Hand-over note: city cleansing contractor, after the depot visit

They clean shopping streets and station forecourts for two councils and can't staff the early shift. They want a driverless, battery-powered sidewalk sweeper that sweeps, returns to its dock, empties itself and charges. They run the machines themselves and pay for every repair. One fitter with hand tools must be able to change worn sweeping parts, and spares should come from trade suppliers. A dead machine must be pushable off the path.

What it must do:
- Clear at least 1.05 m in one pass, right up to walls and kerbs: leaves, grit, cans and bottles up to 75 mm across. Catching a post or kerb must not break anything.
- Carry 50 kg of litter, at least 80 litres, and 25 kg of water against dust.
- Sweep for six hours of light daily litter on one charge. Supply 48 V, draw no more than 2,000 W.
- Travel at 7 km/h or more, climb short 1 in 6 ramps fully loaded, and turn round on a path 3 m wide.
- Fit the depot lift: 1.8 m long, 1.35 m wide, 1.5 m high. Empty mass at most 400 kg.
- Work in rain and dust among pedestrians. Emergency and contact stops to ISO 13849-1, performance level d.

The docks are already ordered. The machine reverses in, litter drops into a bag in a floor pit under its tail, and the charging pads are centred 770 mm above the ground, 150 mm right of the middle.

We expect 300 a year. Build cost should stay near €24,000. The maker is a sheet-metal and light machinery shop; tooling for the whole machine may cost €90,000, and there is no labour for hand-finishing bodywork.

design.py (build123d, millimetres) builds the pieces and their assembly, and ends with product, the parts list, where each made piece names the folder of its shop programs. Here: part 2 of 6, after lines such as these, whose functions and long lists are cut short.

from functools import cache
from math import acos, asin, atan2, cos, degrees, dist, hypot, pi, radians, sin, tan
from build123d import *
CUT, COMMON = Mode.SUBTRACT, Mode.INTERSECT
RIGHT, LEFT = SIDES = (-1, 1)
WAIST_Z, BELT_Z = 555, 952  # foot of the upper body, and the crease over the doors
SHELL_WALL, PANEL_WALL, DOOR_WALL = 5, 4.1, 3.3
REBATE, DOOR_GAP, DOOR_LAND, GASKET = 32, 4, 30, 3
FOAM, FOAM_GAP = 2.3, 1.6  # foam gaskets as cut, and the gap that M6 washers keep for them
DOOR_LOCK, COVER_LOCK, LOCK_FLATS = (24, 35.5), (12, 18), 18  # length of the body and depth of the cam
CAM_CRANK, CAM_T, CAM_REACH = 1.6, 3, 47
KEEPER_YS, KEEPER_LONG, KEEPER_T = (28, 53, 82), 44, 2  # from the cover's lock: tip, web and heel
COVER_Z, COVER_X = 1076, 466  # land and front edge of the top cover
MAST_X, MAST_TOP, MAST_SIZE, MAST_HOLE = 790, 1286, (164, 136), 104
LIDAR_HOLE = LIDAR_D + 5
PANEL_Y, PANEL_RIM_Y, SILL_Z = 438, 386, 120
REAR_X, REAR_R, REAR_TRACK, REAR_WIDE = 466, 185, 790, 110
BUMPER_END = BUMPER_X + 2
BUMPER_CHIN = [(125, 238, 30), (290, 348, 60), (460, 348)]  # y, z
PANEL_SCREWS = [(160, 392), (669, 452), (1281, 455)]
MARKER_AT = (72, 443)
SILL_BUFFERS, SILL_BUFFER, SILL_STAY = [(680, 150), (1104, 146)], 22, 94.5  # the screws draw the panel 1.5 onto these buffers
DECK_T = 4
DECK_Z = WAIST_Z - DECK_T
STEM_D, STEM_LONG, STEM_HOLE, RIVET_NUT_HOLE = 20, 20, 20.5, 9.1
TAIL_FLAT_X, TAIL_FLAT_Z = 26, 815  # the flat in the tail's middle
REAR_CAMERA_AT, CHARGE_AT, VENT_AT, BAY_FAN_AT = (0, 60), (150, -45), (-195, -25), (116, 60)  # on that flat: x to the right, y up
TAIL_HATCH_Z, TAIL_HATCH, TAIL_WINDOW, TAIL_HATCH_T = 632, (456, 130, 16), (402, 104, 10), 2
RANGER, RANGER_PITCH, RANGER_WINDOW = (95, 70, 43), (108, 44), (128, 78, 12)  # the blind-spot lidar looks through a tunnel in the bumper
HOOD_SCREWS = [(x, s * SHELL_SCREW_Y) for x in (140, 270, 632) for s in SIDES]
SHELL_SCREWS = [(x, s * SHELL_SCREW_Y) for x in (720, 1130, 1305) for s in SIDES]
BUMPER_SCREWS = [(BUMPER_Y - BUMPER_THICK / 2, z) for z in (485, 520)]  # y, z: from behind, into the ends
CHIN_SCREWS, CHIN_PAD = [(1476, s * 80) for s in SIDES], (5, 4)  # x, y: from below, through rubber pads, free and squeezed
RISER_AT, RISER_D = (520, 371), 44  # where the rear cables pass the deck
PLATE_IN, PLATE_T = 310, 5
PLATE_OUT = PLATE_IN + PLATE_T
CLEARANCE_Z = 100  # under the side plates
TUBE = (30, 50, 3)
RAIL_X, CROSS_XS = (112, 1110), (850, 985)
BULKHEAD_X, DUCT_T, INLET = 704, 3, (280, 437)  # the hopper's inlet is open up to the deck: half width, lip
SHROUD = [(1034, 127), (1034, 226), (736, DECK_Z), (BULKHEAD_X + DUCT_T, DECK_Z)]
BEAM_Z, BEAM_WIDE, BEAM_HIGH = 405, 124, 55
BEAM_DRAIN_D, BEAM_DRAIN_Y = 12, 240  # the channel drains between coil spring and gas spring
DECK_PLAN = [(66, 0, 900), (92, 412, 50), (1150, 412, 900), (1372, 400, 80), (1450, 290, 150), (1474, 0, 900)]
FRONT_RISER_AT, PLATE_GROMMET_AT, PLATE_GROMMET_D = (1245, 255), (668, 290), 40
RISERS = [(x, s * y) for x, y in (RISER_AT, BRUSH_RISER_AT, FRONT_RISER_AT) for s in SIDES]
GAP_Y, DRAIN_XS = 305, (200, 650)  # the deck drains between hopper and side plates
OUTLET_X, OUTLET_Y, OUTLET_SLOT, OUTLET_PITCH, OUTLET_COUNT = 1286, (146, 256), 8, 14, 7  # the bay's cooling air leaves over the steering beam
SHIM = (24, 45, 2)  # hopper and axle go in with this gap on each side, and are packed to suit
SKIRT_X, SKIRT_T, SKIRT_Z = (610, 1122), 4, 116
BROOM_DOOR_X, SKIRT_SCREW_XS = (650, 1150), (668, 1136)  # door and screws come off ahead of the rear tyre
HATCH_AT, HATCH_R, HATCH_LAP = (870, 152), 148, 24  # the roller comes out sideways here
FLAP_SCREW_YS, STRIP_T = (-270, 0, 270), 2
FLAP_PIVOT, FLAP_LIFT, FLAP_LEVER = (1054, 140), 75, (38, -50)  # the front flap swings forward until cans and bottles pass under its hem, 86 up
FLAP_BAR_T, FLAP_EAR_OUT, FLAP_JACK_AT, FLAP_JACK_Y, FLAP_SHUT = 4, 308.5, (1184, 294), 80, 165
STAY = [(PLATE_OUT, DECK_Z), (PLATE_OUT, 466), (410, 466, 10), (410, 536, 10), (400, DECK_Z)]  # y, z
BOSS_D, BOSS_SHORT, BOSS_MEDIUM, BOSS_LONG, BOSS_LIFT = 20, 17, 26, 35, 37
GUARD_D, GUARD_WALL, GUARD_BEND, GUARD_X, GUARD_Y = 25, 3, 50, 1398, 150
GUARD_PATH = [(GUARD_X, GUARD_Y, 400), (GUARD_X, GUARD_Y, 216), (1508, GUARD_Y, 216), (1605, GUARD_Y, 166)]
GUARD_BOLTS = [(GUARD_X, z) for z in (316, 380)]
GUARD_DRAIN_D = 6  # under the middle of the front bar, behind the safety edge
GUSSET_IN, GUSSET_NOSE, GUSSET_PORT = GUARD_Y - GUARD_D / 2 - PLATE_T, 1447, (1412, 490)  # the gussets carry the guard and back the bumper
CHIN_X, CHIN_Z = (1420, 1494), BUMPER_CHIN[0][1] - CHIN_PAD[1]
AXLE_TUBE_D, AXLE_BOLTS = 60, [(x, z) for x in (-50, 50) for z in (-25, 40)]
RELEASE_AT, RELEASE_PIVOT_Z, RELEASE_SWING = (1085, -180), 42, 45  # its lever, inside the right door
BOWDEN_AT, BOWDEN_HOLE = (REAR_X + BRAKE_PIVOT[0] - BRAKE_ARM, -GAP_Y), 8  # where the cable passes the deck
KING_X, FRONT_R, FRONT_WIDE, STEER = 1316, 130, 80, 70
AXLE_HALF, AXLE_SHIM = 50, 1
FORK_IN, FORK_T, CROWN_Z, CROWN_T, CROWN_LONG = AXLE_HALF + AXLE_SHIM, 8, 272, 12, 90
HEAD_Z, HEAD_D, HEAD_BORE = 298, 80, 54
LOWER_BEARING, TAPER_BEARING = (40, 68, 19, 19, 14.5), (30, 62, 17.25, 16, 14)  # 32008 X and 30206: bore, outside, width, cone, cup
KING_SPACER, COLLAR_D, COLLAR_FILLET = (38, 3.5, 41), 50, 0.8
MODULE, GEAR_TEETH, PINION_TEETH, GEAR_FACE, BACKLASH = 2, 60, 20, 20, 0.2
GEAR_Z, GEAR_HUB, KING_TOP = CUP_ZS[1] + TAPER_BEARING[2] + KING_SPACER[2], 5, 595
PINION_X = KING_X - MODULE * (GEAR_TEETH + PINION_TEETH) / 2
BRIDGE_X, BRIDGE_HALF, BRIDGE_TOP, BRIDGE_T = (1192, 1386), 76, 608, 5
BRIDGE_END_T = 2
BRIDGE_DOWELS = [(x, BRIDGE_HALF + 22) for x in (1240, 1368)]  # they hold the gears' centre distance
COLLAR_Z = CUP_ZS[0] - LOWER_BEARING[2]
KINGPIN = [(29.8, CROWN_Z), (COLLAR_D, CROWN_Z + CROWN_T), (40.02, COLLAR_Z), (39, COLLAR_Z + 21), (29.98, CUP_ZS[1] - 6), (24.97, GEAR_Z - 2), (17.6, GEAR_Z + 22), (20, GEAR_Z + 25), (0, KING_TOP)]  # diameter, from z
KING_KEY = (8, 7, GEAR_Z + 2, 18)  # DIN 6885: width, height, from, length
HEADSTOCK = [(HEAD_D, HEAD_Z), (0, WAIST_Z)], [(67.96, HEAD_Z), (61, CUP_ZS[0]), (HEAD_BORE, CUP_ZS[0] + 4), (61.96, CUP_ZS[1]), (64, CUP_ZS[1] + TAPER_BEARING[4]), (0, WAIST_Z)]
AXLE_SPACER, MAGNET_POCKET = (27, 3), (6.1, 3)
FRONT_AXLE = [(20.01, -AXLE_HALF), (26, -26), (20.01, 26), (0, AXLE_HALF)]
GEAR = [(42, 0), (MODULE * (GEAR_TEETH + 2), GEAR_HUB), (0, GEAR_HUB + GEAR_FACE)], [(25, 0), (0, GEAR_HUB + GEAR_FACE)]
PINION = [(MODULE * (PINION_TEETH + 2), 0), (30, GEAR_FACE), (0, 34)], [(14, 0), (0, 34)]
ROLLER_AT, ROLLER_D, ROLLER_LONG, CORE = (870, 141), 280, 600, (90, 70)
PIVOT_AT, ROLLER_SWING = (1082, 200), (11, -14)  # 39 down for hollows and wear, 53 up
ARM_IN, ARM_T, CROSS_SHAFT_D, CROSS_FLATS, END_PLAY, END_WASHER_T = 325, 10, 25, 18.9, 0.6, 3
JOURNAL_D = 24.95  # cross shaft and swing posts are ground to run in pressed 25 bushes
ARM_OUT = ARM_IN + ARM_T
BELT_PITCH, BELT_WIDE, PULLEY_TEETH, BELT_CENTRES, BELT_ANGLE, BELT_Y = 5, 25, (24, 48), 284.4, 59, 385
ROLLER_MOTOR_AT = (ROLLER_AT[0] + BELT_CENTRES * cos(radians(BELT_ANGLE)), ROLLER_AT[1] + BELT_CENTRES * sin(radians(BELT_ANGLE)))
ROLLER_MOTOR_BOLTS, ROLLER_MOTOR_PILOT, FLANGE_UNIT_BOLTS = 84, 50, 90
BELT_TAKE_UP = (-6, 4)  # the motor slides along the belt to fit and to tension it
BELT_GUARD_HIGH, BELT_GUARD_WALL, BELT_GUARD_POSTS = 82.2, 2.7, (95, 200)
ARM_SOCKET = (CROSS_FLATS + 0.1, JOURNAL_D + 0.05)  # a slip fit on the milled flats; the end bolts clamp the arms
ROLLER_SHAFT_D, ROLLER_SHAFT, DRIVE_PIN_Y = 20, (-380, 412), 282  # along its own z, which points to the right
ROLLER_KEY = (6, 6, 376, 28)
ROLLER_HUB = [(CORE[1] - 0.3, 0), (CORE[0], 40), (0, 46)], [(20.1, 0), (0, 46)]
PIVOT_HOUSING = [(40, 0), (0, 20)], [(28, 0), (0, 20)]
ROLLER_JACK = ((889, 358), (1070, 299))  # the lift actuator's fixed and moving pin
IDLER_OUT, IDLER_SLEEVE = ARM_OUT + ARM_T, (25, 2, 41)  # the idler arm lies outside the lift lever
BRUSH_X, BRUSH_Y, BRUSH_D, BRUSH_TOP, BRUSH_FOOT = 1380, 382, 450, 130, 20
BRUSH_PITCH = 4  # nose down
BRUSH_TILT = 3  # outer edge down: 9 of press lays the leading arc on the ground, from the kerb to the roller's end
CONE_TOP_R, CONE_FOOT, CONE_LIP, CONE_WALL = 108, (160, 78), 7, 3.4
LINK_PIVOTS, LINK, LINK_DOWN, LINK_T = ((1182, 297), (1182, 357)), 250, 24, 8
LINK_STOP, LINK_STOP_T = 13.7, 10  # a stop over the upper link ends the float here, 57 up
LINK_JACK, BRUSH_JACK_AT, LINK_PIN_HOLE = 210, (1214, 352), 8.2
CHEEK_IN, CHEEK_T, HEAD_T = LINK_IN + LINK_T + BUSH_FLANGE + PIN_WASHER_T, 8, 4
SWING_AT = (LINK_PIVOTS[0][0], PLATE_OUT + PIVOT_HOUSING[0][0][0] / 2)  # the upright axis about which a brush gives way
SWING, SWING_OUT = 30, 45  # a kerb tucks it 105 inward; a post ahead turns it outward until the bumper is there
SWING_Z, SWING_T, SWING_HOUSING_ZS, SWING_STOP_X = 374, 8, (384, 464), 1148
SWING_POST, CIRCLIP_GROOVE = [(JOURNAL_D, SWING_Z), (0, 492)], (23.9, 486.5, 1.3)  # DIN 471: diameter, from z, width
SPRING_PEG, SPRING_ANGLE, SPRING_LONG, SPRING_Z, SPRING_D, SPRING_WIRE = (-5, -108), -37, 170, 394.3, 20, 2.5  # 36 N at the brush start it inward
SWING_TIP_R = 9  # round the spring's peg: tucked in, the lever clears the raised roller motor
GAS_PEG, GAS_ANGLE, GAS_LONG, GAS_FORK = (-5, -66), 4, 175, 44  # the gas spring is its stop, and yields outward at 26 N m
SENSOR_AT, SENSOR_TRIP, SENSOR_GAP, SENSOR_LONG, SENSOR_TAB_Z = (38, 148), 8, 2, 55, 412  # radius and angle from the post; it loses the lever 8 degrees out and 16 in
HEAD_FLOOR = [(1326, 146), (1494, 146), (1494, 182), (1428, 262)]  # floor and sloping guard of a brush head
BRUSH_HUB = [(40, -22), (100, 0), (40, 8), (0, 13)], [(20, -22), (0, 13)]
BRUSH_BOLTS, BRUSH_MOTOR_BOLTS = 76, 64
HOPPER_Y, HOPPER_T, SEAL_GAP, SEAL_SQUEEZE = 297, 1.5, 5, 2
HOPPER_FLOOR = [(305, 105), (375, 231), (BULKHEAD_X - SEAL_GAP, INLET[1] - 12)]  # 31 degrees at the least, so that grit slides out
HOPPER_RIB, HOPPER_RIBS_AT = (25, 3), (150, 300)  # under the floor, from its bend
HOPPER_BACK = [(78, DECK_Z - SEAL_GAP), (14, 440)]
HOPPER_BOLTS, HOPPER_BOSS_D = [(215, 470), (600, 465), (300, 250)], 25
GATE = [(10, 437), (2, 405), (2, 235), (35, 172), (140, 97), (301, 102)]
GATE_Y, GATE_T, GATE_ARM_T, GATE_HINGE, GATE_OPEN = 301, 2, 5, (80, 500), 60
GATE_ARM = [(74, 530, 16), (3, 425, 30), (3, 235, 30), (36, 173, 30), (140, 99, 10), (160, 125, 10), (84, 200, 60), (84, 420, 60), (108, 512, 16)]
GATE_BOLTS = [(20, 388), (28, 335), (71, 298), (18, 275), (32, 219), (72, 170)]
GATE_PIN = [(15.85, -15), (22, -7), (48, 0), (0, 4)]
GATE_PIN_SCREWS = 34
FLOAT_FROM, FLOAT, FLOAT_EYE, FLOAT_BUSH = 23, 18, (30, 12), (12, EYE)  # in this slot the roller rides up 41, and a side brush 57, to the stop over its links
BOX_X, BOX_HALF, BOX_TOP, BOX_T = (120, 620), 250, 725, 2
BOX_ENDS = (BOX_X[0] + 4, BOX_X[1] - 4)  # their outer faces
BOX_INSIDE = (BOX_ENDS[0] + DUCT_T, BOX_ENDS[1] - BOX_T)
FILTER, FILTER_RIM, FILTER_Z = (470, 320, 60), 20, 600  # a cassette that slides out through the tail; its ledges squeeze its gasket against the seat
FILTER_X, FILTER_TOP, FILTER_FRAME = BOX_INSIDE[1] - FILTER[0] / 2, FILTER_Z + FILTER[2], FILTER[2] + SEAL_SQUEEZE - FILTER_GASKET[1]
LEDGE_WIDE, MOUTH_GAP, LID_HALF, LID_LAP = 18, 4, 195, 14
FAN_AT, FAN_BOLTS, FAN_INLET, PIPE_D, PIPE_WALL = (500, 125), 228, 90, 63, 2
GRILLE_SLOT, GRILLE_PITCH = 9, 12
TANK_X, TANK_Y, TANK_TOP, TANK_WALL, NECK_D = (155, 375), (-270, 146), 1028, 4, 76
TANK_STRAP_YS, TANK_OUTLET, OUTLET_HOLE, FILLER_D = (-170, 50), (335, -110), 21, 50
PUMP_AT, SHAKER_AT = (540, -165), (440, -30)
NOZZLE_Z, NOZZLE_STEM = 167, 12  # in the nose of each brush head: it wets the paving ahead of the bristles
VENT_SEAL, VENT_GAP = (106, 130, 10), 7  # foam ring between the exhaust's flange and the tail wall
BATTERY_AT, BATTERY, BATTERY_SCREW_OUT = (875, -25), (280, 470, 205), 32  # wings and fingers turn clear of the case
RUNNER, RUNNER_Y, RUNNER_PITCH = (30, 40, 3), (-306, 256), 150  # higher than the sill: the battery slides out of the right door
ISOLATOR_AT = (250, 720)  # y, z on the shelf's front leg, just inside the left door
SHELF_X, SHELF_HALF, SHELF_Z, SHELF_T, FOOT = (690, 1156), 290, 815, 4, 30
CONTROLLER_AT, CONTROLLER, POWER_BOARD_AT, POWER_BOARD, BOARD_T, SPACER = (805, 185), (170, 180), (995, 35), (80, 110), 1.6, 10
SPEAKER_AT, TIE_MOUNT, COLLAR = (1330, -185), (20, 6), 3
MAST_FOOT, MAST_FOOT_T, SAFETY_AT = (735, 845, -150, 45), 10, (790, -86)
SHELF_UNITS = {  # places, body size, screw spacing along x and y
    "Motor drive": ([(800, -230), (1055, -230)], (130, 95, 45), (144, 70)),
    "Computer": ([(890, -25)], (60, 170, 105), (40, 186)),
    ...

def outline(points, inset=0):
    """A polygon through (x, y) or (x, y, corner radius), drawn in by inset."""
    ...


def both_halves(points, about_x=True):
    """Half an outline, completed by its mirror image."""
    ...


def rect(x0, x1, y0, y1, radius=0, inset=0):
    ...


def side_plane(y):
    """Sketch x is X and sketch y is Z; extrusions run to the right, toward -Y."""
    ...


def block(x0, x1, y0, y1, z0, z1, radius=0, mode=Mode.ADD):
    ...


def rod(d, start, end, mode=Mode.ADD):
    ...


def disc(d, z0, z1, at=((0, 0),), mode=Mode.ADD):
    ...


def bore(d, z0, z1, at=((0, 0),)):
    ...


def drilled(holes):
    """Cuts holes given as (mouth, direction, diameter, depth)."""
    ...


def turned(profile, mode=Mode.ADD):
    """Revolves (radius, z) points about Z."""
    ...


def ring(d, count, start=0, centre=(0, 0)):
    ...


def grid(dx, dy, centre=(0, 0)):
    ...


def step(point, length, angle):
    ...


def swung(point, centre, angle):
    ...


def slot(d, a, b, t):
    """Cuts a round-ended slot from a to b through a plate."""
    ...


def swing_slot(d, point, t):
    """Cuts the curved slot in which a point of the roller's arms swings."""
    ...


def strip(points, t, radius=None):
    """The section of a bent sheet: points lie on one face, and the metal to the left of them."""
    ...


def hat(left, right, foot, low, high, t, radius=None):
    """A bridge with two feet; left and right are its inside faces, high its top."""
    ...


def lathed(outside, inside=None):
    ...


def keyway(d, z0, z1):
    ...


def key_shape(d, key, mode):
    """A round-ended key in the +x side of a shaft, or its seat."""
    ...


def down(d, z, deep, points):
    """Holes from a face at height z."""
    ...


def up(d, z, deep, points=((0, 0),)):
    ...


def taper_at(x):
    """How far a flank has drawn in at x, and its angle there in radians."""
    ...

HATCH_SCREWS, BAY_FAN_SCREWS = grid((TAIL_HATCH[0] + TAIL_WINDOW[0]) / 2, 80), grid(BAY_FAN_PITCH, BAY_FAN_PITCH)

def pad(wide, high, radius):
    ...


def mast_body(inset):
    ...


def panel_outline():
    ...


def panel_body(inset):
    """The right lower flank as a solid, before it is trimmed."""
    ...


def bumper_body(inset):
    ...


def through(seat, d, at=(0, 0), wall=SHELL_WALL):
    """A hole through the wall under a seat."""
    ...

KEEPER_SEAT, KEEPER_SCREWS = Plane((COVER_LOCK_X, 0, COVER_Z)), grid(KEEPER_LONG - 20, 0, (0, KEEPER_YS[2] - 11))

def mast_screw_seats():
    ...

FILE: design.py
def make_cover_keeper():
    (tip, web, heel), high = KEEPER_YS, REBATE - COVER_LOCK[1] + CAM_CRANK
    with BuildPart() as keeper:  # the cover's cam turns under its lip
        extrude(Plane.YZ * strip([(tip, high), (web, high), (web, 0), (heel, 0)], KEEPER_T), KEEPER_LONG / 2, both=True)
        bore(6.6, 0, KEEPER_T, KEEPER_SCREWS)
    return keeper.part


def make_tail_hatch():
    with BuildPart() as hatch:
        extrude(outline(pad(*TAIL_HATCH)), TAIL_HATCH_T)
        bore(7.5, 0, TAIL_HATCH_T, HATCH_SCREWS)
    return hatch.part


def make_hatch_gasket():
    with BuildPart() as gasket:
        extrude(outline(pad(*TAIL_HATCH), 1), FOAM)
        extrude(outline(pad(*TAIL_WINDOW)), FOAM, mode=CUT)
        bore(13, 0, FOAM, HATCH_SCREWS)
    return gasket.part


def panel_holes(side):
    return [((x, side * (PANEL_Y + 4), z), (0, -side, 0), d, 30) for (x, z), d in [(MARKER_AT, STEM_HOLE)] + [(at, 10) for at in PANEL_SCREWS]]


@cache
def make_right_panel():
    with BuildPart() as panel:
        add(panel_body(0))
        add(panel_body(PANEL_WALL), mode=CUT)
        extrude(side_plane(-PANEL_RIM_Y) * panel_outline(), 100, mode=COMMON)
        drilled(panel_holes(RIGHT))
    return panel.part


def make_left_panel():
    with BuildPart() as panel:
        mirror(make_right_panel(), Plane.XZ)
    return panel.part


def bumper_holes():
    ends = [((BUMPER_END, s * y, z), (1, 0, 0), RIVET_NUT_HOLE, 10) for s in SIDES for y, z in BUMPER_SCREWS]
    return ends + up(RIVET_NUT_HOLE, BUMPER_CHIN[0][1], 10, CHIN_SCREWS)


def make_bumper():
    with BuildPart() as bumper:
        add(bumper_body(0))
        add(bumper_body(SHELL_WALL), mode=CUT)
        drilled(bumper_holes())
    return bumper.part


def mast_holes():
    return [(tuple(seat.origin), tuple(seat.z_dir), RIVET_NUT_HOLE, 13) for seat in mast_screw_seats()]


def make_mast_cover():
    with BuildPart() as mast:
        add(mast_body(0))
        add(mast_body(SHELL_WALL), mode=CUT)
        bore(LIDAR_HOLE, MAST_TOP - 8, MAST_TOP, [(MAST_X, 0)])
        bore(MAST_HOLE, 1070, 1110, [(MAST_X, 0)])
        drilled(mast_holes())
    return mast.part


# ======== Hole patterns and tapped holes, in each piece's own coordinates

BOX_SCREWS = [(x, s * (BOX_HALF + 18)) for x in (BOX_X[0] + 30, sum(BOX_X) / 2, BOX_X[1] - 30) for s in SIDES]
LID_SCREWS = grid(2 * (LID_HALF - LID_LAP), 0, (0, FILTER_Z + FILTER[2] / 2))
FOOT_SCREWS = [(x, y) for x in (MAST_FOOT[0] + 12, MAST_FOOT[1] - 12) for y in (MAST_FOOT[2] + 12, MAST_FOOT[3] - 12)]
BATTERY_SCREWS = grid(RUNNER_PITCH, BATTERY[1] + 2 * BATTERY_SCREW_OUT, BATTERY_AT)
SHELF_SCREWS = [(x, y) for x in (SHELF_X[0] - 20, SHELF_X[1] + 20) for y in (-220, 220)]
BRIDGE_SCREWS = [(x, s * (BRIDGE_HALF + 22)) for x in (BRIDGE_X[0] + 20, KING_X + 16) for s in SIDES]
RELEASE_SCREWS, RANGER_SCREWS = grid(38, 0, (0, -28)), grid(*RANGER_PITCH)
DECK_NUTS = BOX_SCREWS + SHELF_SCREWS + BRIDGE_SCREWS + [(RELEASE_AT[0] + x, RELEASE_AT[1] + y) for x, y in RELEASE_SCREWS]
SERVO_SCREWS, ENCODER_SCREWS, SPEAKER_SCREWS = grid(66, 66), grid(0, 48), grid(0, 96)
FAN_SCREWS = ring(FAN_BOLTS, 3, 80)
STRAP_SCREWS = [(x, y) for x in (TANK_X[0] - 18, TANK_X[1] + 14) for y in TANK_STRAP_YS]
PUMP_SCREWS = grid(76, 0)
moved = lambda points, by: [(x + by[0], y + by[1]) for x, y in points]
BOX_NUTS = moved(FAN_SCREWS, FAN_AT) + STRAP_SCREWS + moved(PUMP_SCREWS, PUMP_AT)
board_holes = lambda size: grid(size[0] - 12, size[1] - 12) + ([(0, 0)] + grid(size[0] - 12, 0) if size == CONTROLLER else [])
BOARD_POSTS = moved(board_holes(CONTROLLER), CONTROLLER_AT) + moved(board_holes(POWER_BOARD), POWER_BOARD_AT)
SKIRT_SCREWS = [(x, SKIRT_Z) for x in SKIRT_SCREW_XS] + [step(HATCH_AT, HATCH_R + HATCH_LAP / 2, angle) for angle in (35, 90, 145)]
FLAP_SCREWS = [(y, SKIRT_Z) for y in FLAP_SCREW_YS]
ROLLER_MOTOR_SCREWS = ring(ROLLER_MOTOR_BOLTS, 4, BELT_ANGLE + 45)
BELT_GUARD_SCREWS = [step(ROLLER_AT, along, BELT_ANGLE) for along in BELT_GUARD_POSTS]
HEAD_PIVOTS = [step(p, LINK, -LINK_DOWN) for p in LINK_PIVOTS]
BRUSH_JACK = (BRUSH_JACK_AT, step(LINK_PIVOTS[0], LINK_JACK, -LINK_DOWN))
BRUSH_FLOAT = round(dist(*BRUSH_JACK) - dist(BRUSH_JACK[0], swung(BRUSH_JACK[1], LINK_PIVOTS[0], LINK_STOP)), 2)
OUTRIGGER = PANEL_Y - PANEL_WALL - PLATE_OUT
NOSE_DROP, NOSE_TURN = taper_at(PANEL_SCREWS[2][0])
FRONT_OUTRIGGER = (PANEL_Y - NOSE_DROP - PLATE_OUT) / cos(NOSE_TURN) - PANEL_WALL
CROSS_ENDS, GUARD_POST = (0.8 - IDLER_OUT, ARM_OUT - 0.8), BELT_GUARD_HIGH - BELT_GUARD_WALL
HOPPER_BOSS, AXLE_FLANGE_Y = PLATE_IN - SHIM[2] - HOPPER_Y, PLATE_IN - SHIM[2]
SPRING_PEGS = moved([SPRING_PEG, step(SPRING_PEG, SPRING_LONG, SPRING_ANGLE)], SWING_AT)
GAS_PEGS = moved([GAS_PEG, step(GAS_PEG, GAS_LONG, GAS_ANGLE)], SWING_AT)
FLAP_JACK, FLAP_BAR_X = (FLAP_JACK_AT, step(FLAP_PIVOT, *FLAP_LEVER)), SHROUD[0][0] + SKIRT_T + FLAP_BAR_T

TAPS = {
    "Deck": down(4, DECK_T, DECK_T, moved(SPEAKER_SCREWS, SPEAKER_AT)),
    "Side plate": down(5, PLATE_T, PLATE_T, SKIRT_SCREWS + grid(0, GATE_PIN_SCREWS, GATE_HINGE)),
    "Mast foot": up(6, 0, MAST_FOOT_T, FOOT_SCREWS) + up(4, 0, MAST_FOOT_T, grid(*SHELF_UNITS["Safety controller"][2], SAFETY_AT)),
    "Ranger plate": up(4, 0, DECK_T, RANGER_SCREWS),
    "Flap hanger": up(8, 0, LINK_T, FLAP_JACK[:1]), "Flap lever": up(8, 0, LINK_T, FLAP_JACK[1:]),
    "Lift boss": down(8, BOSS_LIFT, 16, [(0, 0)]), "Guard post": down(8, GUARD_POST, 16, [(0, 0)]),
    "Short boss": up(8, 0, BOSS_SHORT), "Medium boss": up(8, 0, BOSS_MEDIUM), "Long boss": down(8, BOSS_LONG, 16, [(0, 0)]),
    "Outrigger": down(8, 0, 16, [(0, 0)]), "Front outrigger": down(8, 0, 16, [(0, 0)]), "Sill stay": down(8, 0, 16, [(0, 0)]),
    "Hopper boss": up(8, 0, HOPPER_BOSS),
    "Front axle": up(10, -AXLE_HALF, 18) + down(10, AXLE_HALF, 18, [(0, 0)]),
    "Steering pinion": [((15, 0, 27), (-1, 0, 0), 6, 6)],
    "Steering bridge": down(5, BRIDGE_TOP, BRIDGE_T, moved(SERVO_SCREWS, (PINION_X, 0))) + down(4, BRIDGE_TOP, BRIDGE_T, moved(ENCODER_SCREWS, (KING_X, 0))),
    "Cross shaft": up(8, CROSS_ENDS[0], 18) + down(8, CROSS_ENDS[1], 18, [(0, 0)]),
    "Roller arm": down(10, ARM_T, ARM_T, grid(FLANGE_UNIT_BOLTS, 0, ROLLER_AT)),
    "Swing bracket": down(8, SWING_T, SWING_T, LINK_PIVOTS), "Swing lever": down(8, SWING_T, SWING_T, [SPRING_PEG, GAS_PEG]),
    "Head cheek": down(8, CHEEK_T, CHEEK_T, HEAD_PIVOTS),
    "Float eye": [((0, 0, FLOAT_EYE[1] / 2), (1, 0, 0), 8, FLOAT_FROM - 4)],
    "Brush hub": up(8, 0, 8, ring(BRUSH_BOLTS, 3, 60)),
    "Shelf": down(4, SHELF_Z, SHELF_T, [p for places, _, pitch in SHELF_UNITS.values() for at in places for p in grid(*pitch, at)]) + down(3, SHELF_Z, SHELF_T, BOARD_POSTS)
             + [((SHELF_X[1] + SHELF_T, y, z), (-1, 0, 0), 4, SHELF_T) for y, z in grid(*SHELF_UNITS["Isolator"][2][::-1], ISOLATOR_AT)],
}
PITCH = {3: 0.5, 4: 0.7, 5: 0.8, 6: 1, 8: 1.25, 10: 1.5, 12: 1.75, 20: 1.5, 22: 1.5}
TAP_DRILL = {3: 2.5, 4: 3.3, 5: 4.2, 6: 5, 8: 6.8, 10: 8.5}


def blind_taps(holes):
    """Threads that run two pitches past their depth, in pilot holes two pitches deeper still."""
    for at, way, d, deep in holes:
        pitch, core = PITCH[d], TAP_DRILL[d] / 2
        section = [(0, 0), (d / 2, 0), (d / 2, deep + 2 * pitch), (core, deep + 2 * pitch), (core, deep + 4 * pitch), (0, deep + 4 * pitch + 0.6 * core)]
        add(Plane(at, z_dir=way) * Solid.revolve((Plane.XZ * outline(section)).face(), 360, Axis.Z), mode=CUT)


# ======== Chassis weldment


def make_deck():
    with BuildPart() as deck:
        extrude(outline(both_halves(DECK_PLAN)), DECK_T)
        extrude(Pos(FILTER_X, 0) * outline(pad(*FILTER[:2], 40), FILTER_RIM - 6), DECK_T, mode=CUT)
        bore(RIVET_NUT_HOLE, 0, DECK_T, DECK_NUTS)
        bore(HEAD_D + 0.2, 0, DECK_T, [(KING_X, 0)])
        bore(RISER_D, 0, DECK_T, RISERS)
        bore(10, 0, DECK_T, [SPEAKER_AT] + ring(30, 6, 0, SPEAKER_AT) + ring(58, 12, 15, SPEAKER_AT))  # the speaker sounds downward
        bore(7.5, 0, DECK_T, HOOD_SCREWS + SHELL_SCREWS)
        bore(8, 0, DECK_T, [(x, s * GAP_Y) for x in DRAIN_XS for s in SIDES])
        bore(BOWDEN_HOLE, 0, DECK_T, [BOWDEN_AT])
        for k in range(OUTLET_COUNT):
            slot(OUTLET_SLOT, *[(OUTLET_X + k * OUTLET_PITCH, y) for y in OUTLET_Y], DECK_T)
        drilled(TAPS["Deck"] + REAMS["Deck"])
    return deck.part

def make_side_plate():
    """Sketch x and y are the robot's X and Z."""
    low, axle, hatch, arch = CLEARANCE_Z, AXLE_TUBE_D / 2 + 2, HATCH_AT[0], HATCH_AT[1] + HATCH_R
    edge = [(56, DECK_Z), (56, 470, 20), (214, 150, 40), (220, low, 18),
            (REAR_X - axle, low, 6), (REAR_X - axle, REAR_R + axle, axle - 1), (REAR_X + axle, REAR_R + axle, axle - 1), (REAR_X + axle, low, 6),
            (hatch - HATCH_R, low, 6), (hatch - HATCH_R, arch, HATCH_R - 1), (hatch + HATCH_R, arch, HATCH_R - 1), (hatch + HATCH_R, low, 6),
            (BROOM_DOOR_X[1], low, 6), (BROOM_DOOR_X[1], SKIRT_Z + 14, 10), (SKIRT_X[1], 160, 20), (SKIRT_X[1], 260, 40),
            (SWING_STOP_X, 310, 40), (SWING_STOP_X, SWING_Z + 14, 5), (1386, BEAM_Z - 8, 8), (1386, DECK_Z)]
    with BuildPart() as plate:
        extrude(outline(edge), PLATE_T)
        swing_slot(116, ROLLER_MOTOR_AT, PLATE_T)
        extrude(outline([(255, 440, 25), (255, 300, 25), (590, 300, 25), (590, 440, 25)]), PLATE_T, mode=CUT)
        bore(PIVOT_HOUSING[0][0][0] + 0.3, 0, PLATE_T, [PIVOT_AT])
        bore(PLATE_GROMMET_D, 0, PLATE_T, [PLATE_GROMMET_AT])
        bore(22.3, 0, PLATE_T, [GATE_HINGE])
        bore(11, 0, PLATE_T, moved(AXLE_BOLTS, (REAR_X, REAR_R)))
        bore(9, 0, PLATE_T, HOPPER_BOLTS)
        bore(LINK_PIN_HOLE, 0, PLATE_T, [FLAP_PIVOT])
        drilled(TAPS["Side plate"])
    return plate.part


def box_tube(size, long):
    wide, high, wall = size
    block(-wide / 2, wide / 2, -high / 2, high / 2, 0, long, 2 * wall)
    block(wall - wide / 2, wide / 2 - wall, wall - high / 2, high / 2 - wall, 0, long, wall, CUT)


def round_tube(d, wall, z0, z1):
    disc(d, z0, z1)
    bore(d - 2 * wall, z0, z1)


def make_rail():
    with BuildPart() as rail:
        box_tube(TUBE, RAIL_X[1] - RAIL_X[0])
    return rail.part


def make_cross_member():
    with BuildPart() as member:
        box_tube(TUBE, 2 * PLATE_IN)
        drilled(VENT_HOLE)
    return member.part


VENT_HOLE = [((0, -TUBE[1] / 2, PLATE_IN), (0, 1, 0), 5, 6)]


def make_bulkhead():
    half, lip = INLET
    with BuildPart() as wall:
        block(-PLATE_IN, PLATE_IN, CLEARANCE_Z, DECK_Z, 0, DUCT_T)
        block(-half, half, lip, DECK_Z + 20, 0, DUCT_T, 12, CUT)
        bore(6.6, 0, DUCT_T, FLAP_SCREWS)
    return wall.part


def make_shroud():
    with BuildPart() as shroud:
        extrude(Plane.XZ * strip(SHROUD, DUCT_T, 4), PLATE_IN, both=True)
    return shroud.part


def make_steering_beam():
    x0, x1, top = KING_X - BEAM_WIDE / 2, KING_X + BEAM_WIDE / 2, BEAM_Z + BEAM_HIGH
    with BuildPart() as beam:
        extrude(Plane.XZ * strip([(x0, top), (x0, BEAM_Z), (x1, BEAM_Z), (x1, top)], PLATE_T, 6), PLATE_IN, both=True)
        bore(HEAD_D + 0.3, BEAM_Z, top, [(KING_X, 0)])
        bore(LINK_PIN_HOLE, BEAM_Z, top, both_halves(SPRING_PEGS[1:] + GAS_PEGS[1:]))
        bore(BEAM_DRAIN_D, BEAM_Z, top, [(KING_X, s * BEAM_DRAIN_Y) for s in SIDES])
    return beam.part


def make_headstock():
    with BuildPart() as tube:  # seats for a 50 x 68 seal, a 32008 X cup and a 30206 cup
        lathed(*HEADSTOCK)
    return tube.part


def make_pivot_housing():
    with BuildPart() as housing:  # H7 seat for a 25 x 28 bush, reamed in line after welding
        lathed(*PIVOT_HOUSING)
    return housing.part


def guard_line():
    """The straights and bends of the guard's centre line, from left to right."""
    points, edges = [Vector(p) for p in both_halves(GUARD_PATH)], []
    here = points[0]
    for before, corner, after in zip(points, points[1:], points[2:]):
        come, go = (corner - before).normalized(), (after - corner).normalized()
        setback = GUARD_BEND * tan(radians(come.get_angle(go) / 2))
        edges += [Edge.make_line(here, corner - come * setback), Edge.make_tangent_arc(corner - come * setback, come, corner + go * setback)]
        here = corner + go * setback
    return edges + [Edge.make_line(here, points[-1])]


def guard_drain():
    """A hole through the front bar's lower wall, square to the guard's sloping nose."""
    knee, nose = (Vector(x, 0, z) for x, _, z in GUARD_PATH[2:])
    up = (nose - knee).normalized().cross(Vector(0, 1, 0))
    return tuple(nose - up * GUARD_D / 2), tuple(up), GUARD_DRAIN_D, GUARD_D / 2


GUARD_HOLES = [((x, s * (GUARD_Y + GUARD_D / 2), z), (0, -s, 0), 8.5, GUARD_D + 4) for s in SIDES for x, z in GUARD_BOLTS] + [guard_drain()]


def make_front_guard():
    with BuildPart() as guard:
        with BuildSketch(Plane(GUARD_PATH[0])):
            Circle(GUARD_D / 2)
            Circle(GUARD_D / 2 - GUARD_WALL, mode=CUT)
        sweep(path=Wire(guard_line()))
        drilled(GUARD_HOLES)
    return guard.part


def make_nose_gusset():
    rear = KING_X + BEAM_WIDE / 2
    with BuildPart() as gusset:
        extrude(outline([(rear, DECK_Z), (rear, 290, 20), (CHIN_X[0] + 5, CHIN_Z), (GUSSET_NOSE, CHIN_Z), (GUSSET_NOSE, DECK_Z)]), PLATE_T)
        bore(9, 0, PLATE_T, GUARD_BOLTS)
        bore(PLATE_GROMMET_D, 0, PLATE_T, [GUSSET_PORT])
    return gusset.part


def make_chin_plate():
    with BuildPart() as plate:
        block(*CHIN_X, 1 - GUSSET_IN - PLATE_T, GUSSET_IN + PLATE_T - 1, 0, DECK_T, 5)
        bore(8, 0, DECK_T, CHIN_SCREWS)
    return plate.part


def make_ranger_plate():
    with BuildPart() as plate:
        block(-GUSSET_IN, GUSSET_IN, -RANGER[1] / 2, RANGER[1] / 2, 0, DECK_T)
        bore(26, 0, DECK_T)
        drilled(TAPS["Ranger plate"])
    return plate.part


def make_short_boss():
    with BuildPart() as boss:
        disc(BOSS_D, 0, BOSS_SHORT)
        drilled(TAPS["Short boss"])
    return boss.part


def make_medium_boss():
    with BuildPart() as boss:
        disc(BOSS_D, 0, BOSS_MEDIUM)
        drilled(TAPS["Medium boss"])
    return boss.part


def make_long_boss():
    with BuildPart() as boss:
        disc(BOSS_D, 0, BOSS_LONG)
        blind_taps(TAPS["Long boss"])
    return boss.part


def make_lift_boss():
    with BuildPart() as boss:
        disc(BOSS_D, 0, BOSS_LIFT)
        blind_taps(TAPS["Lift boss"])
    return boss.part


def make_outrigger():
    with BuildPart() as bar:
        disc(BOSS_D, -OUTRIGGER, 0)
        blind_taps(TAPS["Outrigger"])
    return bar.part


def make_front_outrigger():
    with BuildPart() as bar:  # mitred, so that it stands square to the tapering panel
        disc(BOSS_D, -FRONT_OUTRIGGER - 5, 0)
        split(bisect_by=Plane((0, 0, -FRONT_OUTRIGGER), z_dir=(-sin(NOSE_TURN), 0, cos(NOSE_TURN))))
        blind_taps(TAPS["Front outrigger"])
    return bar.part


def make_sill_stay():
    with BuildPart() as bar:
        disc(BOSS_D, -SILL_STAY, 0)
        blind_taps(TAPS["Sill stay"])
    return bar.part


def make_bumper_stay():
    with BuildPart() as stay:
        extrude(outline(STAY), PLATE_T)
        bore(8, 0, PLATE_T, BUMPER_SCREWS)
    return stay.part


RUNNER_HOLES = [((0, RUNNER[1] / 2, y - RUNNER_Y[0]), (0, -1, 0), RIVET_NUT_HOLE, 8) for _, y in BATTERY_SCREWS[:2]]


def make_battery_runner():
    with BuildPart() as runner:
        box_tube(RUNNER, RUNNER_Y[1] - RUNNER_Y[0])
        drilled(RUNNER_HOLES)
    return runner.part


def make_sensor_tab():
    reach = step(SWING_AT, *SENSOR_AT)[1] - PLATE_OUT
    with BuildPart() as tab:
        extrude(outline(both_halves([(12, -reach), (12, 13, 8)], about_x=False)), DECK_T)
        bore(12.5, 0, DECK_T)
    return tab.part


def make_shim():
    wide, long, t = SHIM
    with BuildPart() as shim:  # its fork goes round an M8 or M10 bolt
        block(wide / 2 - long, wide / 2, -wide / 2, wide / 2, 0, t, 2)
        slot(10.5, (0, 0), (wide, 0), t)
    return shim.part


def over_hatch(t, shaft_slot):
    """The lobe that shuts the side plate's hatch, with the slot in which the roller's shaft swings."""
    (x, z), r = HATCH_AT, HATCH_R + HATCH_LAP
    extrude(outline([(x - r, SKIRT_Z), (x + r, SKIRT_Z), (x + r, z + r, r - 1), (x - r, z + r, r - 1)]), t)
    swing_slot(shaft_slot, ROLLER_AT, t)
    bore(6, 0, t, SKIRT_SCREWS)


def make_side_skirt():
    with BuildPart() as skirt:  # also the broom door's gasket
        extrude(outline([(SKIRT_X[0], 55, 10), (SKIRT_X[0], 6, 6), (SKIRT_X[1], 6, 20), (BROOM_DOOR_X[1], CLEARANCE_Z, 20), (BROOM_DOOR_X[1], SKIRT_Z + 10, 3), (BROOM_DOOR_X[0] - 2, SKIRT_Z + 10, 3)]), SKIRT_T)
        over_hatch(SKIRT_T, IDLER_SLEEVE[0] + 3)
    return skirt.part


def make_broom_door():
    with BuildPart() as door:  # clamps the skirt
        block(*BROOM_DOOR_X, CLEARANCE_Z, SKIRT_Z + 10, 0, STRIP_T, 3)
        over_hatch(STRIP_T, IDLER_SLEEVE[0] + 7)
    return door.part


def make_flap():
    with BuildPart() as flap:
        block(2 - PLATE_IN, PLATE_IN - 2, 6, FLAP_PIVOT[1], 0, SKIRT_T, 4)
        for y in (-180, -60, 60, 180):  # slits let it follow the paving
            block(y - 2, y + 2, 0, 80, 0, SKIRT_T, mode=CUT)
        bore(6.6, 0, SKIRT_T, FLAP_SCREWS)
    return flap.part


def make_flap_strip():
    with BuildPart() as clamp:
        block(10 - PLATE_IN, PLATE_IN - 10, SKIRT_Z - 10, SKIRT_Z + 10, 0, STRIP_T, 3)
        bore(6.6, 0, STRIP_T, FLAP_SCREWS)
    return clamp.part


def make_flap_bar():
    with BuildPart() as bar:
        block(-FLAP_EAR_OUT, FLAP_EAR_OUT, SKIRT_Z - 10, FLAP_PIVOT[1], 0, FLAP_BAR_T)
        bore(6.6, 0, FLAP_BAR_T, FLAP_SCREWS)
    return bar.part


def make_flap_ear():
    x, z = FLAP_PIVOT
    with BuildPart() as ear:
        extrude(outline([(FLAP_BAR_X, SKIRT_Z - 10), (x - 2, SKIRT_Z - 10), (x + 19, z + 13, 11), (FLAP_BAR_X, z + 13, 11)]), LINK_T)
        drilled(REAMS["Flap ear"])
    return ear.part


def make_flap_lever():
    x, z = FLAP_JACK[1]
    with BuildPart() as lever:
        extrude(outline([(FLAP_BAR_X, SKIRT_Z - 10), (x + 12, z - 14, 10), (x + 12, z + 8, 10), (FLAP_BAR_X, FLAP_PIVOT[1])]), LINK_T)
        drilled(TAPS["Flap lever"])
    return lever.part


def make_flap_hanger():
    (x, z), rear = FLAP_JACK_AT, KING_X - BEAM_WIDE / 2 + 12
    with BuildPart() as hanger:
        extrude(outline([(x, z - 17, 11), (x - 17, z + 1, 11), (rear, BEAM_Z), (rear + 50, BEAM_Z)]), LINK_T)
        drilled(TAPS["Flap hanger"])
    return hanger.part


# ======== Hopper and dump gate


@cache
def make_hopper_rib():
    (deep, t), half = HOPPER_RIB, HOPPER_Y - HOPPER_T
    with BuildPart() as rib:
        extrude(outline(both_halves([(half, 0), (half, 8), (half - 60, deep, 10)], about_x=False)), t)
    return rib.part


def make_hopper_side():
    with BuildPart() as side:
        extrude(outline(HOPPER_FLOOR + [(HOPPER_FLOOR[-1][0], HOPPER_BACK[0][1])] + HOPPER_BACK), HOPPER_T)
    return side.part


@cache
def make_hopper_floor():
    with BuildPart() as floor:
        extrude(Plane.XZ * strip(HOPPER_FLOOR, HOPPER_T, 2), HOPPER_Y - HOPPER_T, both=True)
    return floor.part


@cache
def make_hopper_back():
    with BuildPart() as back:
        extrude(Plane.XZ * strip(HOPPER_BACK, HOPPER_T), HOPPER_Y - HOPPER_T, both=True)
    return back.part


def make_hopper_boss():
    with BuildPart() as boss:
        disc(HOPPER_BOSS_D, 0, HOPPER_BOSS)
        drilled(TAPS["Hopper boss"])
    return boss.part


def make_gate_skin():
    with BuildPart() as gate:
        extrude(Plane.XZ * strip(GATE, GATE_T, 3), GATE_Y - GATE_T, both=True)
    return gate.part


def make_gate_side():
    with BuildPart() as side:
        extrude(outline([GATE[0], *[(*p, 5) for p in GATE[1:-1]], GATE[-1]]), GATE_T)
        bore(6.6, 0, GATE_T, GATE_BOLTS)
    return side.part


def make_gate_arm():
    with BuildPart() as arm:
        extrude(outline(GATE_ARM), GATE_ARM_T)
        bore(6.6, 0, GATE_ARM_T, GATE_BOLTS)
        drilled(REAMS["Gate arm"])
    return arm.part


def make_gate_pin():
    with BuildPart() as pin:
        lathed(GATE_PIN)
        drilled(GATE_PIN_HOLES)
    return pin.part


GATE_PIN_HOLES = down(5.5, 4, 7, grid(0, GATE_PIN_SCREWS))
REAMS = {"Gate arm": down(18, GATE_ARM_T, GATE_ARM_T, [GATE_HINGE]), "Brush link": down(12, LINK_T, LINK_T, [(0, 0), (LINK, 0)]),
         "Flap ear": down(12, LINK_T, LINK_T, [FLAP_PIVOT]),  # seats for plain bushes
         "Deck": down(6, DECK_T, DECK_T, BRIDGE_DOWELS), "Steering bridge": down(6.1, WAIST_Z + BRIDGE_T, BRIDGE_T, BRIDGE_DOWELS)}  # for ISO 2338 dowels


# ======== Steering


def make_kingpin():
    with BuildPart() as pin:
        lathed(KINGPIN)
        fillet(pin.edges().sort_by_distance((0, LOWER_BEARING[0] / 2, COLLAR_Z))[0], COLLAR_FILLET)
        key_shape(25, KING_KEY, CUT)
        bore(MAGNET_POCKET[0], KING_TOP - MAGNET_POCKET[1], KING_TOP)  # for the encoder's magnet
    return pin.part


def make_kingpin_spacer():
    with BuildPart() as spacer:
        round_tube(*KING_SPACER[:2], 0, KING_SPACER[2])
    return spacer.part


def make_fork_crown():
    with BuildPart() as crown:
        half = FORK_IN + FORK_T + 8
        block(-CROWN_LONG / 2, CROWN_LONG / 2, -half, half, 0, CROWN_T, 8)
        bore(30.1, 0, CROWN_T)
    return crown.part


def make_fork_leg():
    with BuildPart() as leg:
        extrude(outline([(-CROWN_LONG / 2, CROWN_Z), (-24, FRONT_R - 26, 22), (24, FRONT_R - 26, 22), (CROWN_LONG / 2, CROWN_Z)]), FORK_T)
        bore(10.5, 0, FORK_T, [(0, FRONT_R)])
    return leg.part


def make_front_axle():
    with BuildPart() as axle:  # seats for two 6204 bearings
        lathed(FRONT_AXLE)
        blind_taps(TAPS["Front axle"])
    return axle.part


def make_axle_spacer():
    with BuildPart() as spacer:
        round_tube(*AXLE_SPACER, 0, AXLE_HALF - FRONT_WIDE / 2)
    return spacer.part


def teeth(count, z0, z1):
    """Cuts involute gaps, 20 degrees, with a tooth on +x."""
    pitch_r = MODULE * count / 2
    base, root, tip = pitch_r * cos(radians(20)), pitch_r - 1.25 * MODULE, pitch_r + MODULE + 0.5
    involute = lambda r: degrees(tan(acos(base / r)) - acos(base / r))
    half_gap = lambda r: 90 / count + degrees(BACKLASH / 2 / pitch_r) + involute(max(r, base)) - involute(pitch_r)
    start = max(base, root)
    with BuildSketch() as gap:
        with BuildLine():
            for s in SIDES:
                Spline([step((0, 0), r, s * half_gap(r)) for r in (start + (tip - start) * k / 4 for k in range(5))])
                if root < base:
                    Line(step((0, 0), root, s * half_gap(root)), step((0, 0), base, s * half_gap(base)))
            for r in (root, tip):
                Line(step((0, 0), r, half_gap(r)), step((0, 0), r, -half_gap(r)))
        make_face()
    add([Pos(Z=z0) * Rot(Z=(k + 0.5) * 360 / count) * Solid.extrude(gap.sketch.face(), (0, 0, z1 - z0)) for k in range(count)], mode=CUT)


def make_steering_gear():
    with BuildPart() as gear:
        lathed(*GEAR)
        teeth(GEAR_TEETH, GEAR_HUB, GEAR_HUB + GEAR_FACE)
        keyway(25, 0, GEAR_HUB + GEAR_FACE)
    return gear.part


def make_steering_pinion():
    with BuildPart() as pinion:
        lathed(*PINION)
        teeth(PINION_TEETH, 0, GEAR_FACE)
        keyway(14, 0, PINION[0][-1][1])
        drilled(TAPS["Steering pinion"])
    return pinion.part


def make_bridge_end():
    with BuildPart() as end:  # keeps fingers out of the gears
        extrude(outline(both_halves([(BRIDGE_HALF, WAIST_Z + 2), (BRIDGE_HALF, BRIDGE_TOP - BRIDGE_T, BRIDGE_T + 0.5)], about_x=False)), BRIDGE_END_T)
    return end.part


def make_steering_bridge():
    with BuildPart() as bridge:
        extrude(Plane.YZ.offset(BRIDGE_X[0]) * hat(-BRIDGE_HALF, BRIDGE_HALF, 34, WAIST_Z, BRIDGE_TOP, BRIDGE_T), BRIDGE_X[1] - BRIDGE_X[0])
        bore(40.2, WAIST_Z, BRIDGE_TOP, [(PINION_X, 0)])
        bore(20.3, WAIST_Z, BRIDGE_TOP, [(KING_X, 0)])
        bore(6.6, WAIST_Z, BRIDGE_TOP, BRIDGE_SCREWS)
        drilled(TAPS["Steering bridge"] + REAMS["Steering bridge"])
    return bridge.part


# ======== Roller


def make_cross_shaft():
    with BuildPart() as shaft:
        disc(JOURNAL_D, *CROSS_ENDS)
        for end, side in grid(2, 2):  # two flats at each end clock the arms
            block(*sorted((side * CROSS_FLATS / 2, side * 20)), -20, 20, *sorted((end * ARM_IN, end * IDLER_OUT)), mode=CUT)
        blind_taps(TAPS["Cross shaft"])
    return shaft.part


def arm_socket(allowance):
    """Broached, for the cross shaft's flats."""
    extrude(Pos(*PIVOT_AT) * rect(*[s * (size / 2 - allowance) for size in ARM_SOCKET for s in SIDES]), ARM_T, mode=CUT)


def make_lift_lever(allowance=0):
    (px, pz), (jx, jz) = PIVOT_AT, ROLLER_JACK[1]
    with BuildPart() as lever:
        extrude(outline([(px - 26, pz - 28, 22), (px + 34, pz - 28, 22), (jx + 14, jz + 16, 14), (jx - 17, jz + 16, 14)]), ARM_T)
        arm_socket(allowance)
    return lever.part


def make_idler_arm(allowance=0):
    (rx, rz), (px, pz) = ROLLER_AT, PIVOT_AT
    with BuildPart() as arm:  # comes off with its bearing after one bolt, and the broom slides off its shaft
        extrude(outline([(rx - 70, rz - 34, 30), (rx + 60, rz - 34, 40), (px + 36, pz - 20, 22), (px + 22, pz + 36, 22), (rx - 70, rz + 24, 24)]), ARM_T)
        arm_socket(allowance)
        bore(36, 0, ARM_T, [ROLLER_AT])
        drilled(TAPS["Roller arm"])
    return arm.part


def make_idler_sleeve():
    with BuildPart() as spacer:  # between the idler hub and its bearing
        round_tube(*IDLER_SLEEVE[:2], 0, IDLER_SLEEVE[2])
    return spacer.part


def make_roller_arm(allowance=0):
    (rx, rz), (px, pz), (mx, mz) = ROLLER_AT, PIVOT_AT, ROLLER_MOTOR_AT
    with BuildPart() as arm:
        extrude(outline([(rx - 78, rz - 40, 30), (rx + 60, rz - 40, 40), (px + 40, pz - 24, 26), (mx + 54, mz + 62, 52), (mx - 44, mz + 62, 52), (rx - 68, rz + 30, 40)]), ARM_T)
        extrude(outline([(rx + 96, rz + 20, 8), (px - 32, pz - 4, 8), (mx + 26, mz - 60, 8)]), ARM_T, mode=CUT)
        arm_socket(allowance)
        bore(36, 0, ARM_T, [ROLLER_AT])
        for d, at in [(ROLLER_MOTOR_PILOT + 0.5, ROLLER_MOTOR_AT)] + [(7.2, at) for at in moved(ROLLER_MOTOR_SCREWS, ROLLER_MOTOR_AT)]:
            slot(d, *[step(at, along, BELT_ANGLE) for along in BELT_TAKE_UP], ARM_T)
        drilled(TAPS["Roller arm"])
    return arm.part


def make_guard_post():
    with BuildPart() as post:
        disc(BOSS_D, 0, GUARD_POST)
        blind_taps(TAPS["Guard post"])
    return post.part


def belt_guard_body(inset):
    (rx, rz), (mx, mz) = ROLLER_AT, ROLLER_MOTOR_AT
    rim = [(rx - 72, rz - 50, 40), (rx + 66, rz - 50, 40), (mx + 88, mz + 62, 56), (mx - 45, mz + 62, 56), (rx - 72, rz + 25, 60)]
    with BuildPart() as guard:
        extrude(Plane.XY.offset(-8) * outline(rim, inset), BELT_GUARD_HIGH + 8 - inset, taper=3)
        fillet(guard.faces().sort_by(Axis.Z)[-1].edges(), 14 - inset)
    return guard.part


BELT_GUARD_HOLES = down(9, BELT_GUARD_HIGH + 1, 9, BELT_GUARD_SCREWS)


def make_belt_guard():
    with BuildPart() as guard:
        add(belt_guard_body(0))
        add(belt_guard_body(BELT_GUARD_WALL), mode=CUT)
        split(bisect_by=Plane.XY.offset(1))
        drilled(BELT_GUARD_HOLES)
    return guard.part


def drive_pin_holes(zs, d):
    return [((d / 2, 0, z), (-1, 0, 0), 8, d + 4) for z in zs]


def make_roller_shaft():
    with BuildPart() as shaft:  # runs in two UCFL204 units
        disc(ROLLER_SHAFT_D, *ROLLER_SHAFT)
        key_shape(ROLLER_SHAFT_D, ROLLER_KEY, CUT)
        drilled(drive_pin_holes([DRIVE_PIN_Y], ROLLER_SHAFT_D))
    return shaft.part


HUB_PIN_Z = DRIVE_PIN_Y - ROLLER_LONG / 2 + ROLLER_HUB[0][1][1]


def make_idler_hub():
    with BuildPart() as hub:
        lathed(*ROLLER_HUB)
    return hub.part


def make_roller_hub():
    with BuildPart() as hub:
        lathed(*ROLLER_HUB)
        drilled(drive_pin_holes([HUB_PIN_Z], CORE[1]))
    return hub.part


# ======== Side brush units


def make_swing_post():
    d, z, wide = CIRCLIP_GROOVE
    with BuildPart() as post:
        lathed(SWING_POST)
        turned([(d / 2, z), (d, z), (d, z + wide), (d / 2, z + wide)], CUT)
    return post.part


def make_swing_lever():
    """About the post, with y outward. Its tail is the sensor's target, and meets the side plate when the brush is turned out; its arm meets the plate's edge when the brush is tucked in."""
    post, plate, end = (0, 0), PLATE_OUT - SWING_AT[1], SPRING_PEG[1] - SWING_TIP_R
    arm = swung((SWING_STOP_X, PLATE_IN), SWING_AT, SWING)[0] - SWING_AT[0]
    heel, toe = (swung((x, plate), post, -SWING_OUT) for x in (-37, -47))
    edge = [(*step(post, r, SENSOR_AT[1] - SENSOR_TRIP), 3) for r in (51, 28)]
    tip = [(8, end, 10), (SPRING_PEG[0] - SWING_TIP_R, end, SWING_TIP_R), (arm, GAS_PEG[1])]
    with BuildPart() as lever:
        extrude(outline([heel, (*toe, 2), *edge, (20, 22, 20), (52, plate, 8), (52, -40, 8), *tip, (arm, -28, 10), (-21, -16, 10), (-21, 6, 6)]), SWING_T)
        bore(CROSS_SHAFT_D + 0.2, 0, SWING_T)
        drilled(TAPS["Swing lever"])
    return lever.part


def make_swing_bracket():
    x, low = LINK_PIVOTS[0]
    with BuildPart() as bracket:
        extrude(outline([(x - 15, SWING_Z), (x - 15, low - 16, 14), (x + 16, low - 16, 14), (x + 48, low + 38, 20), (x + 48, SWING_Z)]), SWING_T)
        drilled(TAPS["Swing bracket"])
    return bracket.part


def make_link_stop():
    angle = LINK_STOP - LINK_DOWN
    near, far = (step(step(LINK_PIVOTS[1], along, angle), 14, angle + 90) for along in (24, 44))
    with BuildPart() as stop:  # the upper link's edge meets it before the links can reach the bumper
        extrude(outline([near, far, (far[0], SWING_Z), (near[0], SWING_Z)]), LINK_STOP_T)
    return stop.part


def make_float_eye():
    (wide, t), far = FLOAT_EYE, FLOAT_FROM + FLOAT
    with BuildPart() as end:  # the actuator sets how deep the broom hangs; over a bump its pin rides along the slot
        extrude(outline(both_halves([(0, wide / 2, 2), (far + 18, wide / 2, wide / 2 - 1)])), t)
        slot(FLOAT_BUSH[0] + 0.4, (FLOAT_FROM + 0.2, 0), (far - 0.2, 0), t)
        drilled(TAPS["Float eye"])
    return end.part


def make_brush_link():
    with BuildPart() as link:
        with BuildSketch():
            SlotCenterPoint((LINK / 2, 0), (LINK, 0), 28)
        extrude(amount=LINK_T)
        drilled(REAMS["Brush link"])
    return link.part


def make_head_cheek():
    (x, low), (_, high) = HEAD_PIVOTS
    (rear, foot), toe, brow = (swung(p, (BRUSH_X, HEAD_FLOOR[0][1] + HEAD_T), -BRUSH_PITCH) for p in HEAD_FLOOR[:3])
    with BuildPart() as cheek:
        extrude(outline([(rear, foot), (*toe, 8), (*brow, 8), (x + 12, high + 14, 10), (x - 15, high + 14, 10), (x - 20, low - 10, 20), (rear, foot + 20, 6)]), CHEEK_T)
        drilled(TAPS["Head cheek"])
    return cheek.part


NOZZLE_SEAT = Plane((HEAD_FLOOR[1][0], 0, NOZZLE_Z), (0, 0, -1), (1, 0, 0))
NOZZLE_HOLE = [through(NOZZLE_SEAT, 10.5, wall=HEAD_T)]


def make_head_floor():
    z, tilt = HEAD_FLOOR[0][1], radians(BRUSH_TILT)
    edge = [((BRUSH_Y - CHEEK_IN - CHEEK_T + high * sin(tilt)) / cos(tilt), z + HEAD_T + high) for high in (-20, 140)]
    with BuildPart() as floor:  # widens upward, so that either edge lies on a cheek when it is tilted
        extrude(Plane.XZ * strip(HEAD_FLOOR, HEAD_T), 80, both=True)
        extrude(Plane.YZ.offset(BRUSH_X) * outline(both_halves(edge, about_x=False)), 200, both=True, mode=COMMON)
        bore(45.3, z, z + HEAD_T, [(BRUSH_X, 0)])
        bore(6.6, z, z + HEAD_T, ring(BRUSH_MOTOR_BOLTS, 4, 45, (BRUSH_X, 0)))
        drilled(NOZZLE_HOLE)
    return floor.part


def make_brush_hub():
    with BuildPart() as hub:
        lathed(*BRUSH_HUB)
        keyway(20, BRUSH_HUB[0][0][1], BRUSH_HUB[0][-1][1])
        drilled(TAPS["Brush hub"])
    return hub.part


def cone_body(inset):
    r, z = CONE_FOOT
    with BuildPart() as cone:
        with BuildSketch(Plane.XZ):
            add(outline(both_halves([(CONE_TOP_R, BRUSH_TOP, 10), (r - 1, z + CONE_LIP, 8), (r + 2, z - 2 * CONE_LIP)], about_x=False), inset))
            split(bisect_by=Plane.YZ)
        revolve(axis=Axis.Z)
    return cone.part


CONE_HOLES = down(40.5, BRUSH_TOP + 1, 18, [(0, 0)]) + down(9, BRUSH_TOP + 1, 9, ring(BRUSH_BOLTS, 3, 60))


def make_brush_guard():
    with BuildPart() as guard:  # the smooth cone keeps string and bags off the bristles
        add(cone_body(0))
        add(cone_body(CONE_WALL), mode=CUT)
        split(bisect_by=Plane.XY.offset(CONE_FOOT[1]))
        drilled(CONE_HOLES)
    return guard.part

# ======== Air and water


def make_filter_box():
    with BuildPart() as box:
        extrude(Plane.YZ.offset(BOX_X[0]) * hat(-BOX_HALF, BOX_HALF, FOOT, WAIST_Z + FOAM_GAP, BOX_TOP, BOX_T), BOX_X[1] - BOX_X[0])
        for y in range(-3 * GRILLE_PITCH, 4 * GRILLE_PITCH, GRILLE_PITCH):  # keeps fingers from the impeller while the filter is out
            half = (FAN_INLET ** 2 / 4 - y ** 2) ** 0.5
            extrude(Pos(*FAN_AT, BOX_TOP) * rect(-half, half, y - GRILLE_SLOT / 2, y + GRILLE_SLOT / 2, 3), -BOX_T, mode=CUT)
        bore(STEM_HOLE, WAIST_Z, BOX_TOP, [SHAKER_AT])
        bore(6.4, WAIST_Z, BOX_TOP, BOX_NUTS)  # for M5 clinch nuts
        bore(7.5, WAIST_Z, BOX_TOP, BOX_SCREWS)
    return box.part


def box_end(t):
    extrude(outline(both_halves([(BOX_HALF, WAIST_Z + FOAM_GAP), (BOX_HALF, BOX_TOP - BOX_T, BOX_T + 0.5)], about_x=False)), t)


def box_mouth():
    half = FILTER[1] / 2 + MOUTH_GAP
    return rect(-half, half, FILTER_Z - MOUTH_GAP, FILTER_TOP + 0.5, 3)


def lid_outline():
    return rect(-LID_HALF, LID_HALF, FILTER_Z - LID_LAP, FILTER_TOP + LID_LAP, 8)


def make_filter_box_end():
    with BuildPart() as end:
        box_end(BOX_T)
    return end.part


def make_filter_box_mouth():
    with BuildPart() as end:
        box_end(DUCT_T)
        extrude(box_mouth(), DUCT_T, mode=CUT)
        bore(RIVET_NUT_HOLE, 0, DUCT_T, LID_SCREWS)
    return end.part


def make_filter_seat():
    with BuildPart() as seat:  # parts the clean side of the box from the dusty one
        block(*BOX_INSIDE, -BOX_HALF, BOX_HALF, 0, BOX_T)
        extrude(Pos(FILTER_X, 0) * outline(pad(*FILTER[:2], 30), FILTER_RIM), BOX_T, mode=CUT)
    return seat.part


def make_filter_ledge():
    y = FILTER[1] / 2 + BOX_T
    with BuildPart() as ledge:
        extrude(Plane.YZ * strip([(y, FILTER_TOP), (y, FILTER_Z), (y - LEDGE_WIDE, FILTER_Z)], BOX_T), (BOX_INSIDE[1] - BOX_INSIDE[0]) / 2 - 1, both=True)
    return ledge.part


def make_filter_lid():
    with BuildPart() as lid:
        extrude(lid_outline(), DUCT_T)
        bore(7, 0, DUCT_T, LID_SCREWS)
    return lid.part


def make_lid_gasket():
    with BuildPart() as gasket:
        extrude(lid_outline(), FOAM)
        extrude(box_mouth(), FOAM, mode=CUT)
        bore(13, 0, FOAM, LID_SCREWS)
    return gasket.part


def make_box_gasket():
    with BuildPart() as gasket:
        block(BOX_X[0] - 4, BOX_X[1] + 4, -BOX_HALF - FOOT, BOX_HALF + FOOT, 0, FOAM, 4)
        block(BOX_X[0] + 16, BOX_X[1] - 16, 8 - BOX_HALF, BOX_HALF - 8, 0, FOAM, 6, CUT)
        bore(13, 0, FOAM, BOX_SCREWS)
    return gasket.part


FAN_OUTLET = (70, 46)
PIPE_AT = (FAN_AT[1] + FAN_OUTLET[0], BOX_TOP + FAN_OUTLET[1])
VENT_X, VENT_Y, VENT_Z = TAIL_FLAT_X + SHELL_WALL + VENT_GAP, -VENT_AT[0], TAIL_FLAT_Z + VENT_AT[1]
PIPE_X = (VENT_X - 1, FAN_AT[0] - 105)


def make_exhaust_flange():
    half, box = VENT_SEAL[1] / 2 + 2, BOX_ENDS[0]
    with BuildPart() as flange:  # carries the pipe's end and the seal round the tail vent
        extrude(side_plane(VENT_Y) * strip([(VENT_X, VENT_Z + half), (VENT_X, VENT_Z - half - 6), (box, VENT_Z - half - 6)], DUCT_T), half, both=True)
        block(box - 20, box + 20, BOX_HALF - 5, BOX_HALF + 40, WAIST_Z, BOX_TOP, 5, CUT)
        rod(PIPE_D + 0.4, (0, *PIPE_AT), (box, *PIPE_AT), CUT)
    return flange.part


def make_vent_seal():
    with BuildPart() as seal:
        disc(VENT_SEAL[1], 0, VENT_SEAL[2])
        bore(VENT_SEAL[0], 0, VENT_SEAL[2])
    return seal.part


def make_exhaust_pipe():
    with BuildPart() as pipe:
        round_tube(PIPE_D, PIPE_WALL, *PIPE_X)
    return pipe.part


NECK_AT, NECK_TOP = (sum(TANK_X) / 2, sum(TANK_Y) / 2), COVER_Z + 12
TANK_HOLES = down(FILLER_D, NECK_TOP + 1, 24, [NECK_AT]) + down(OUTLET_HOLE, TANK_TOP + 1, 14, [TANK_OUTLET])
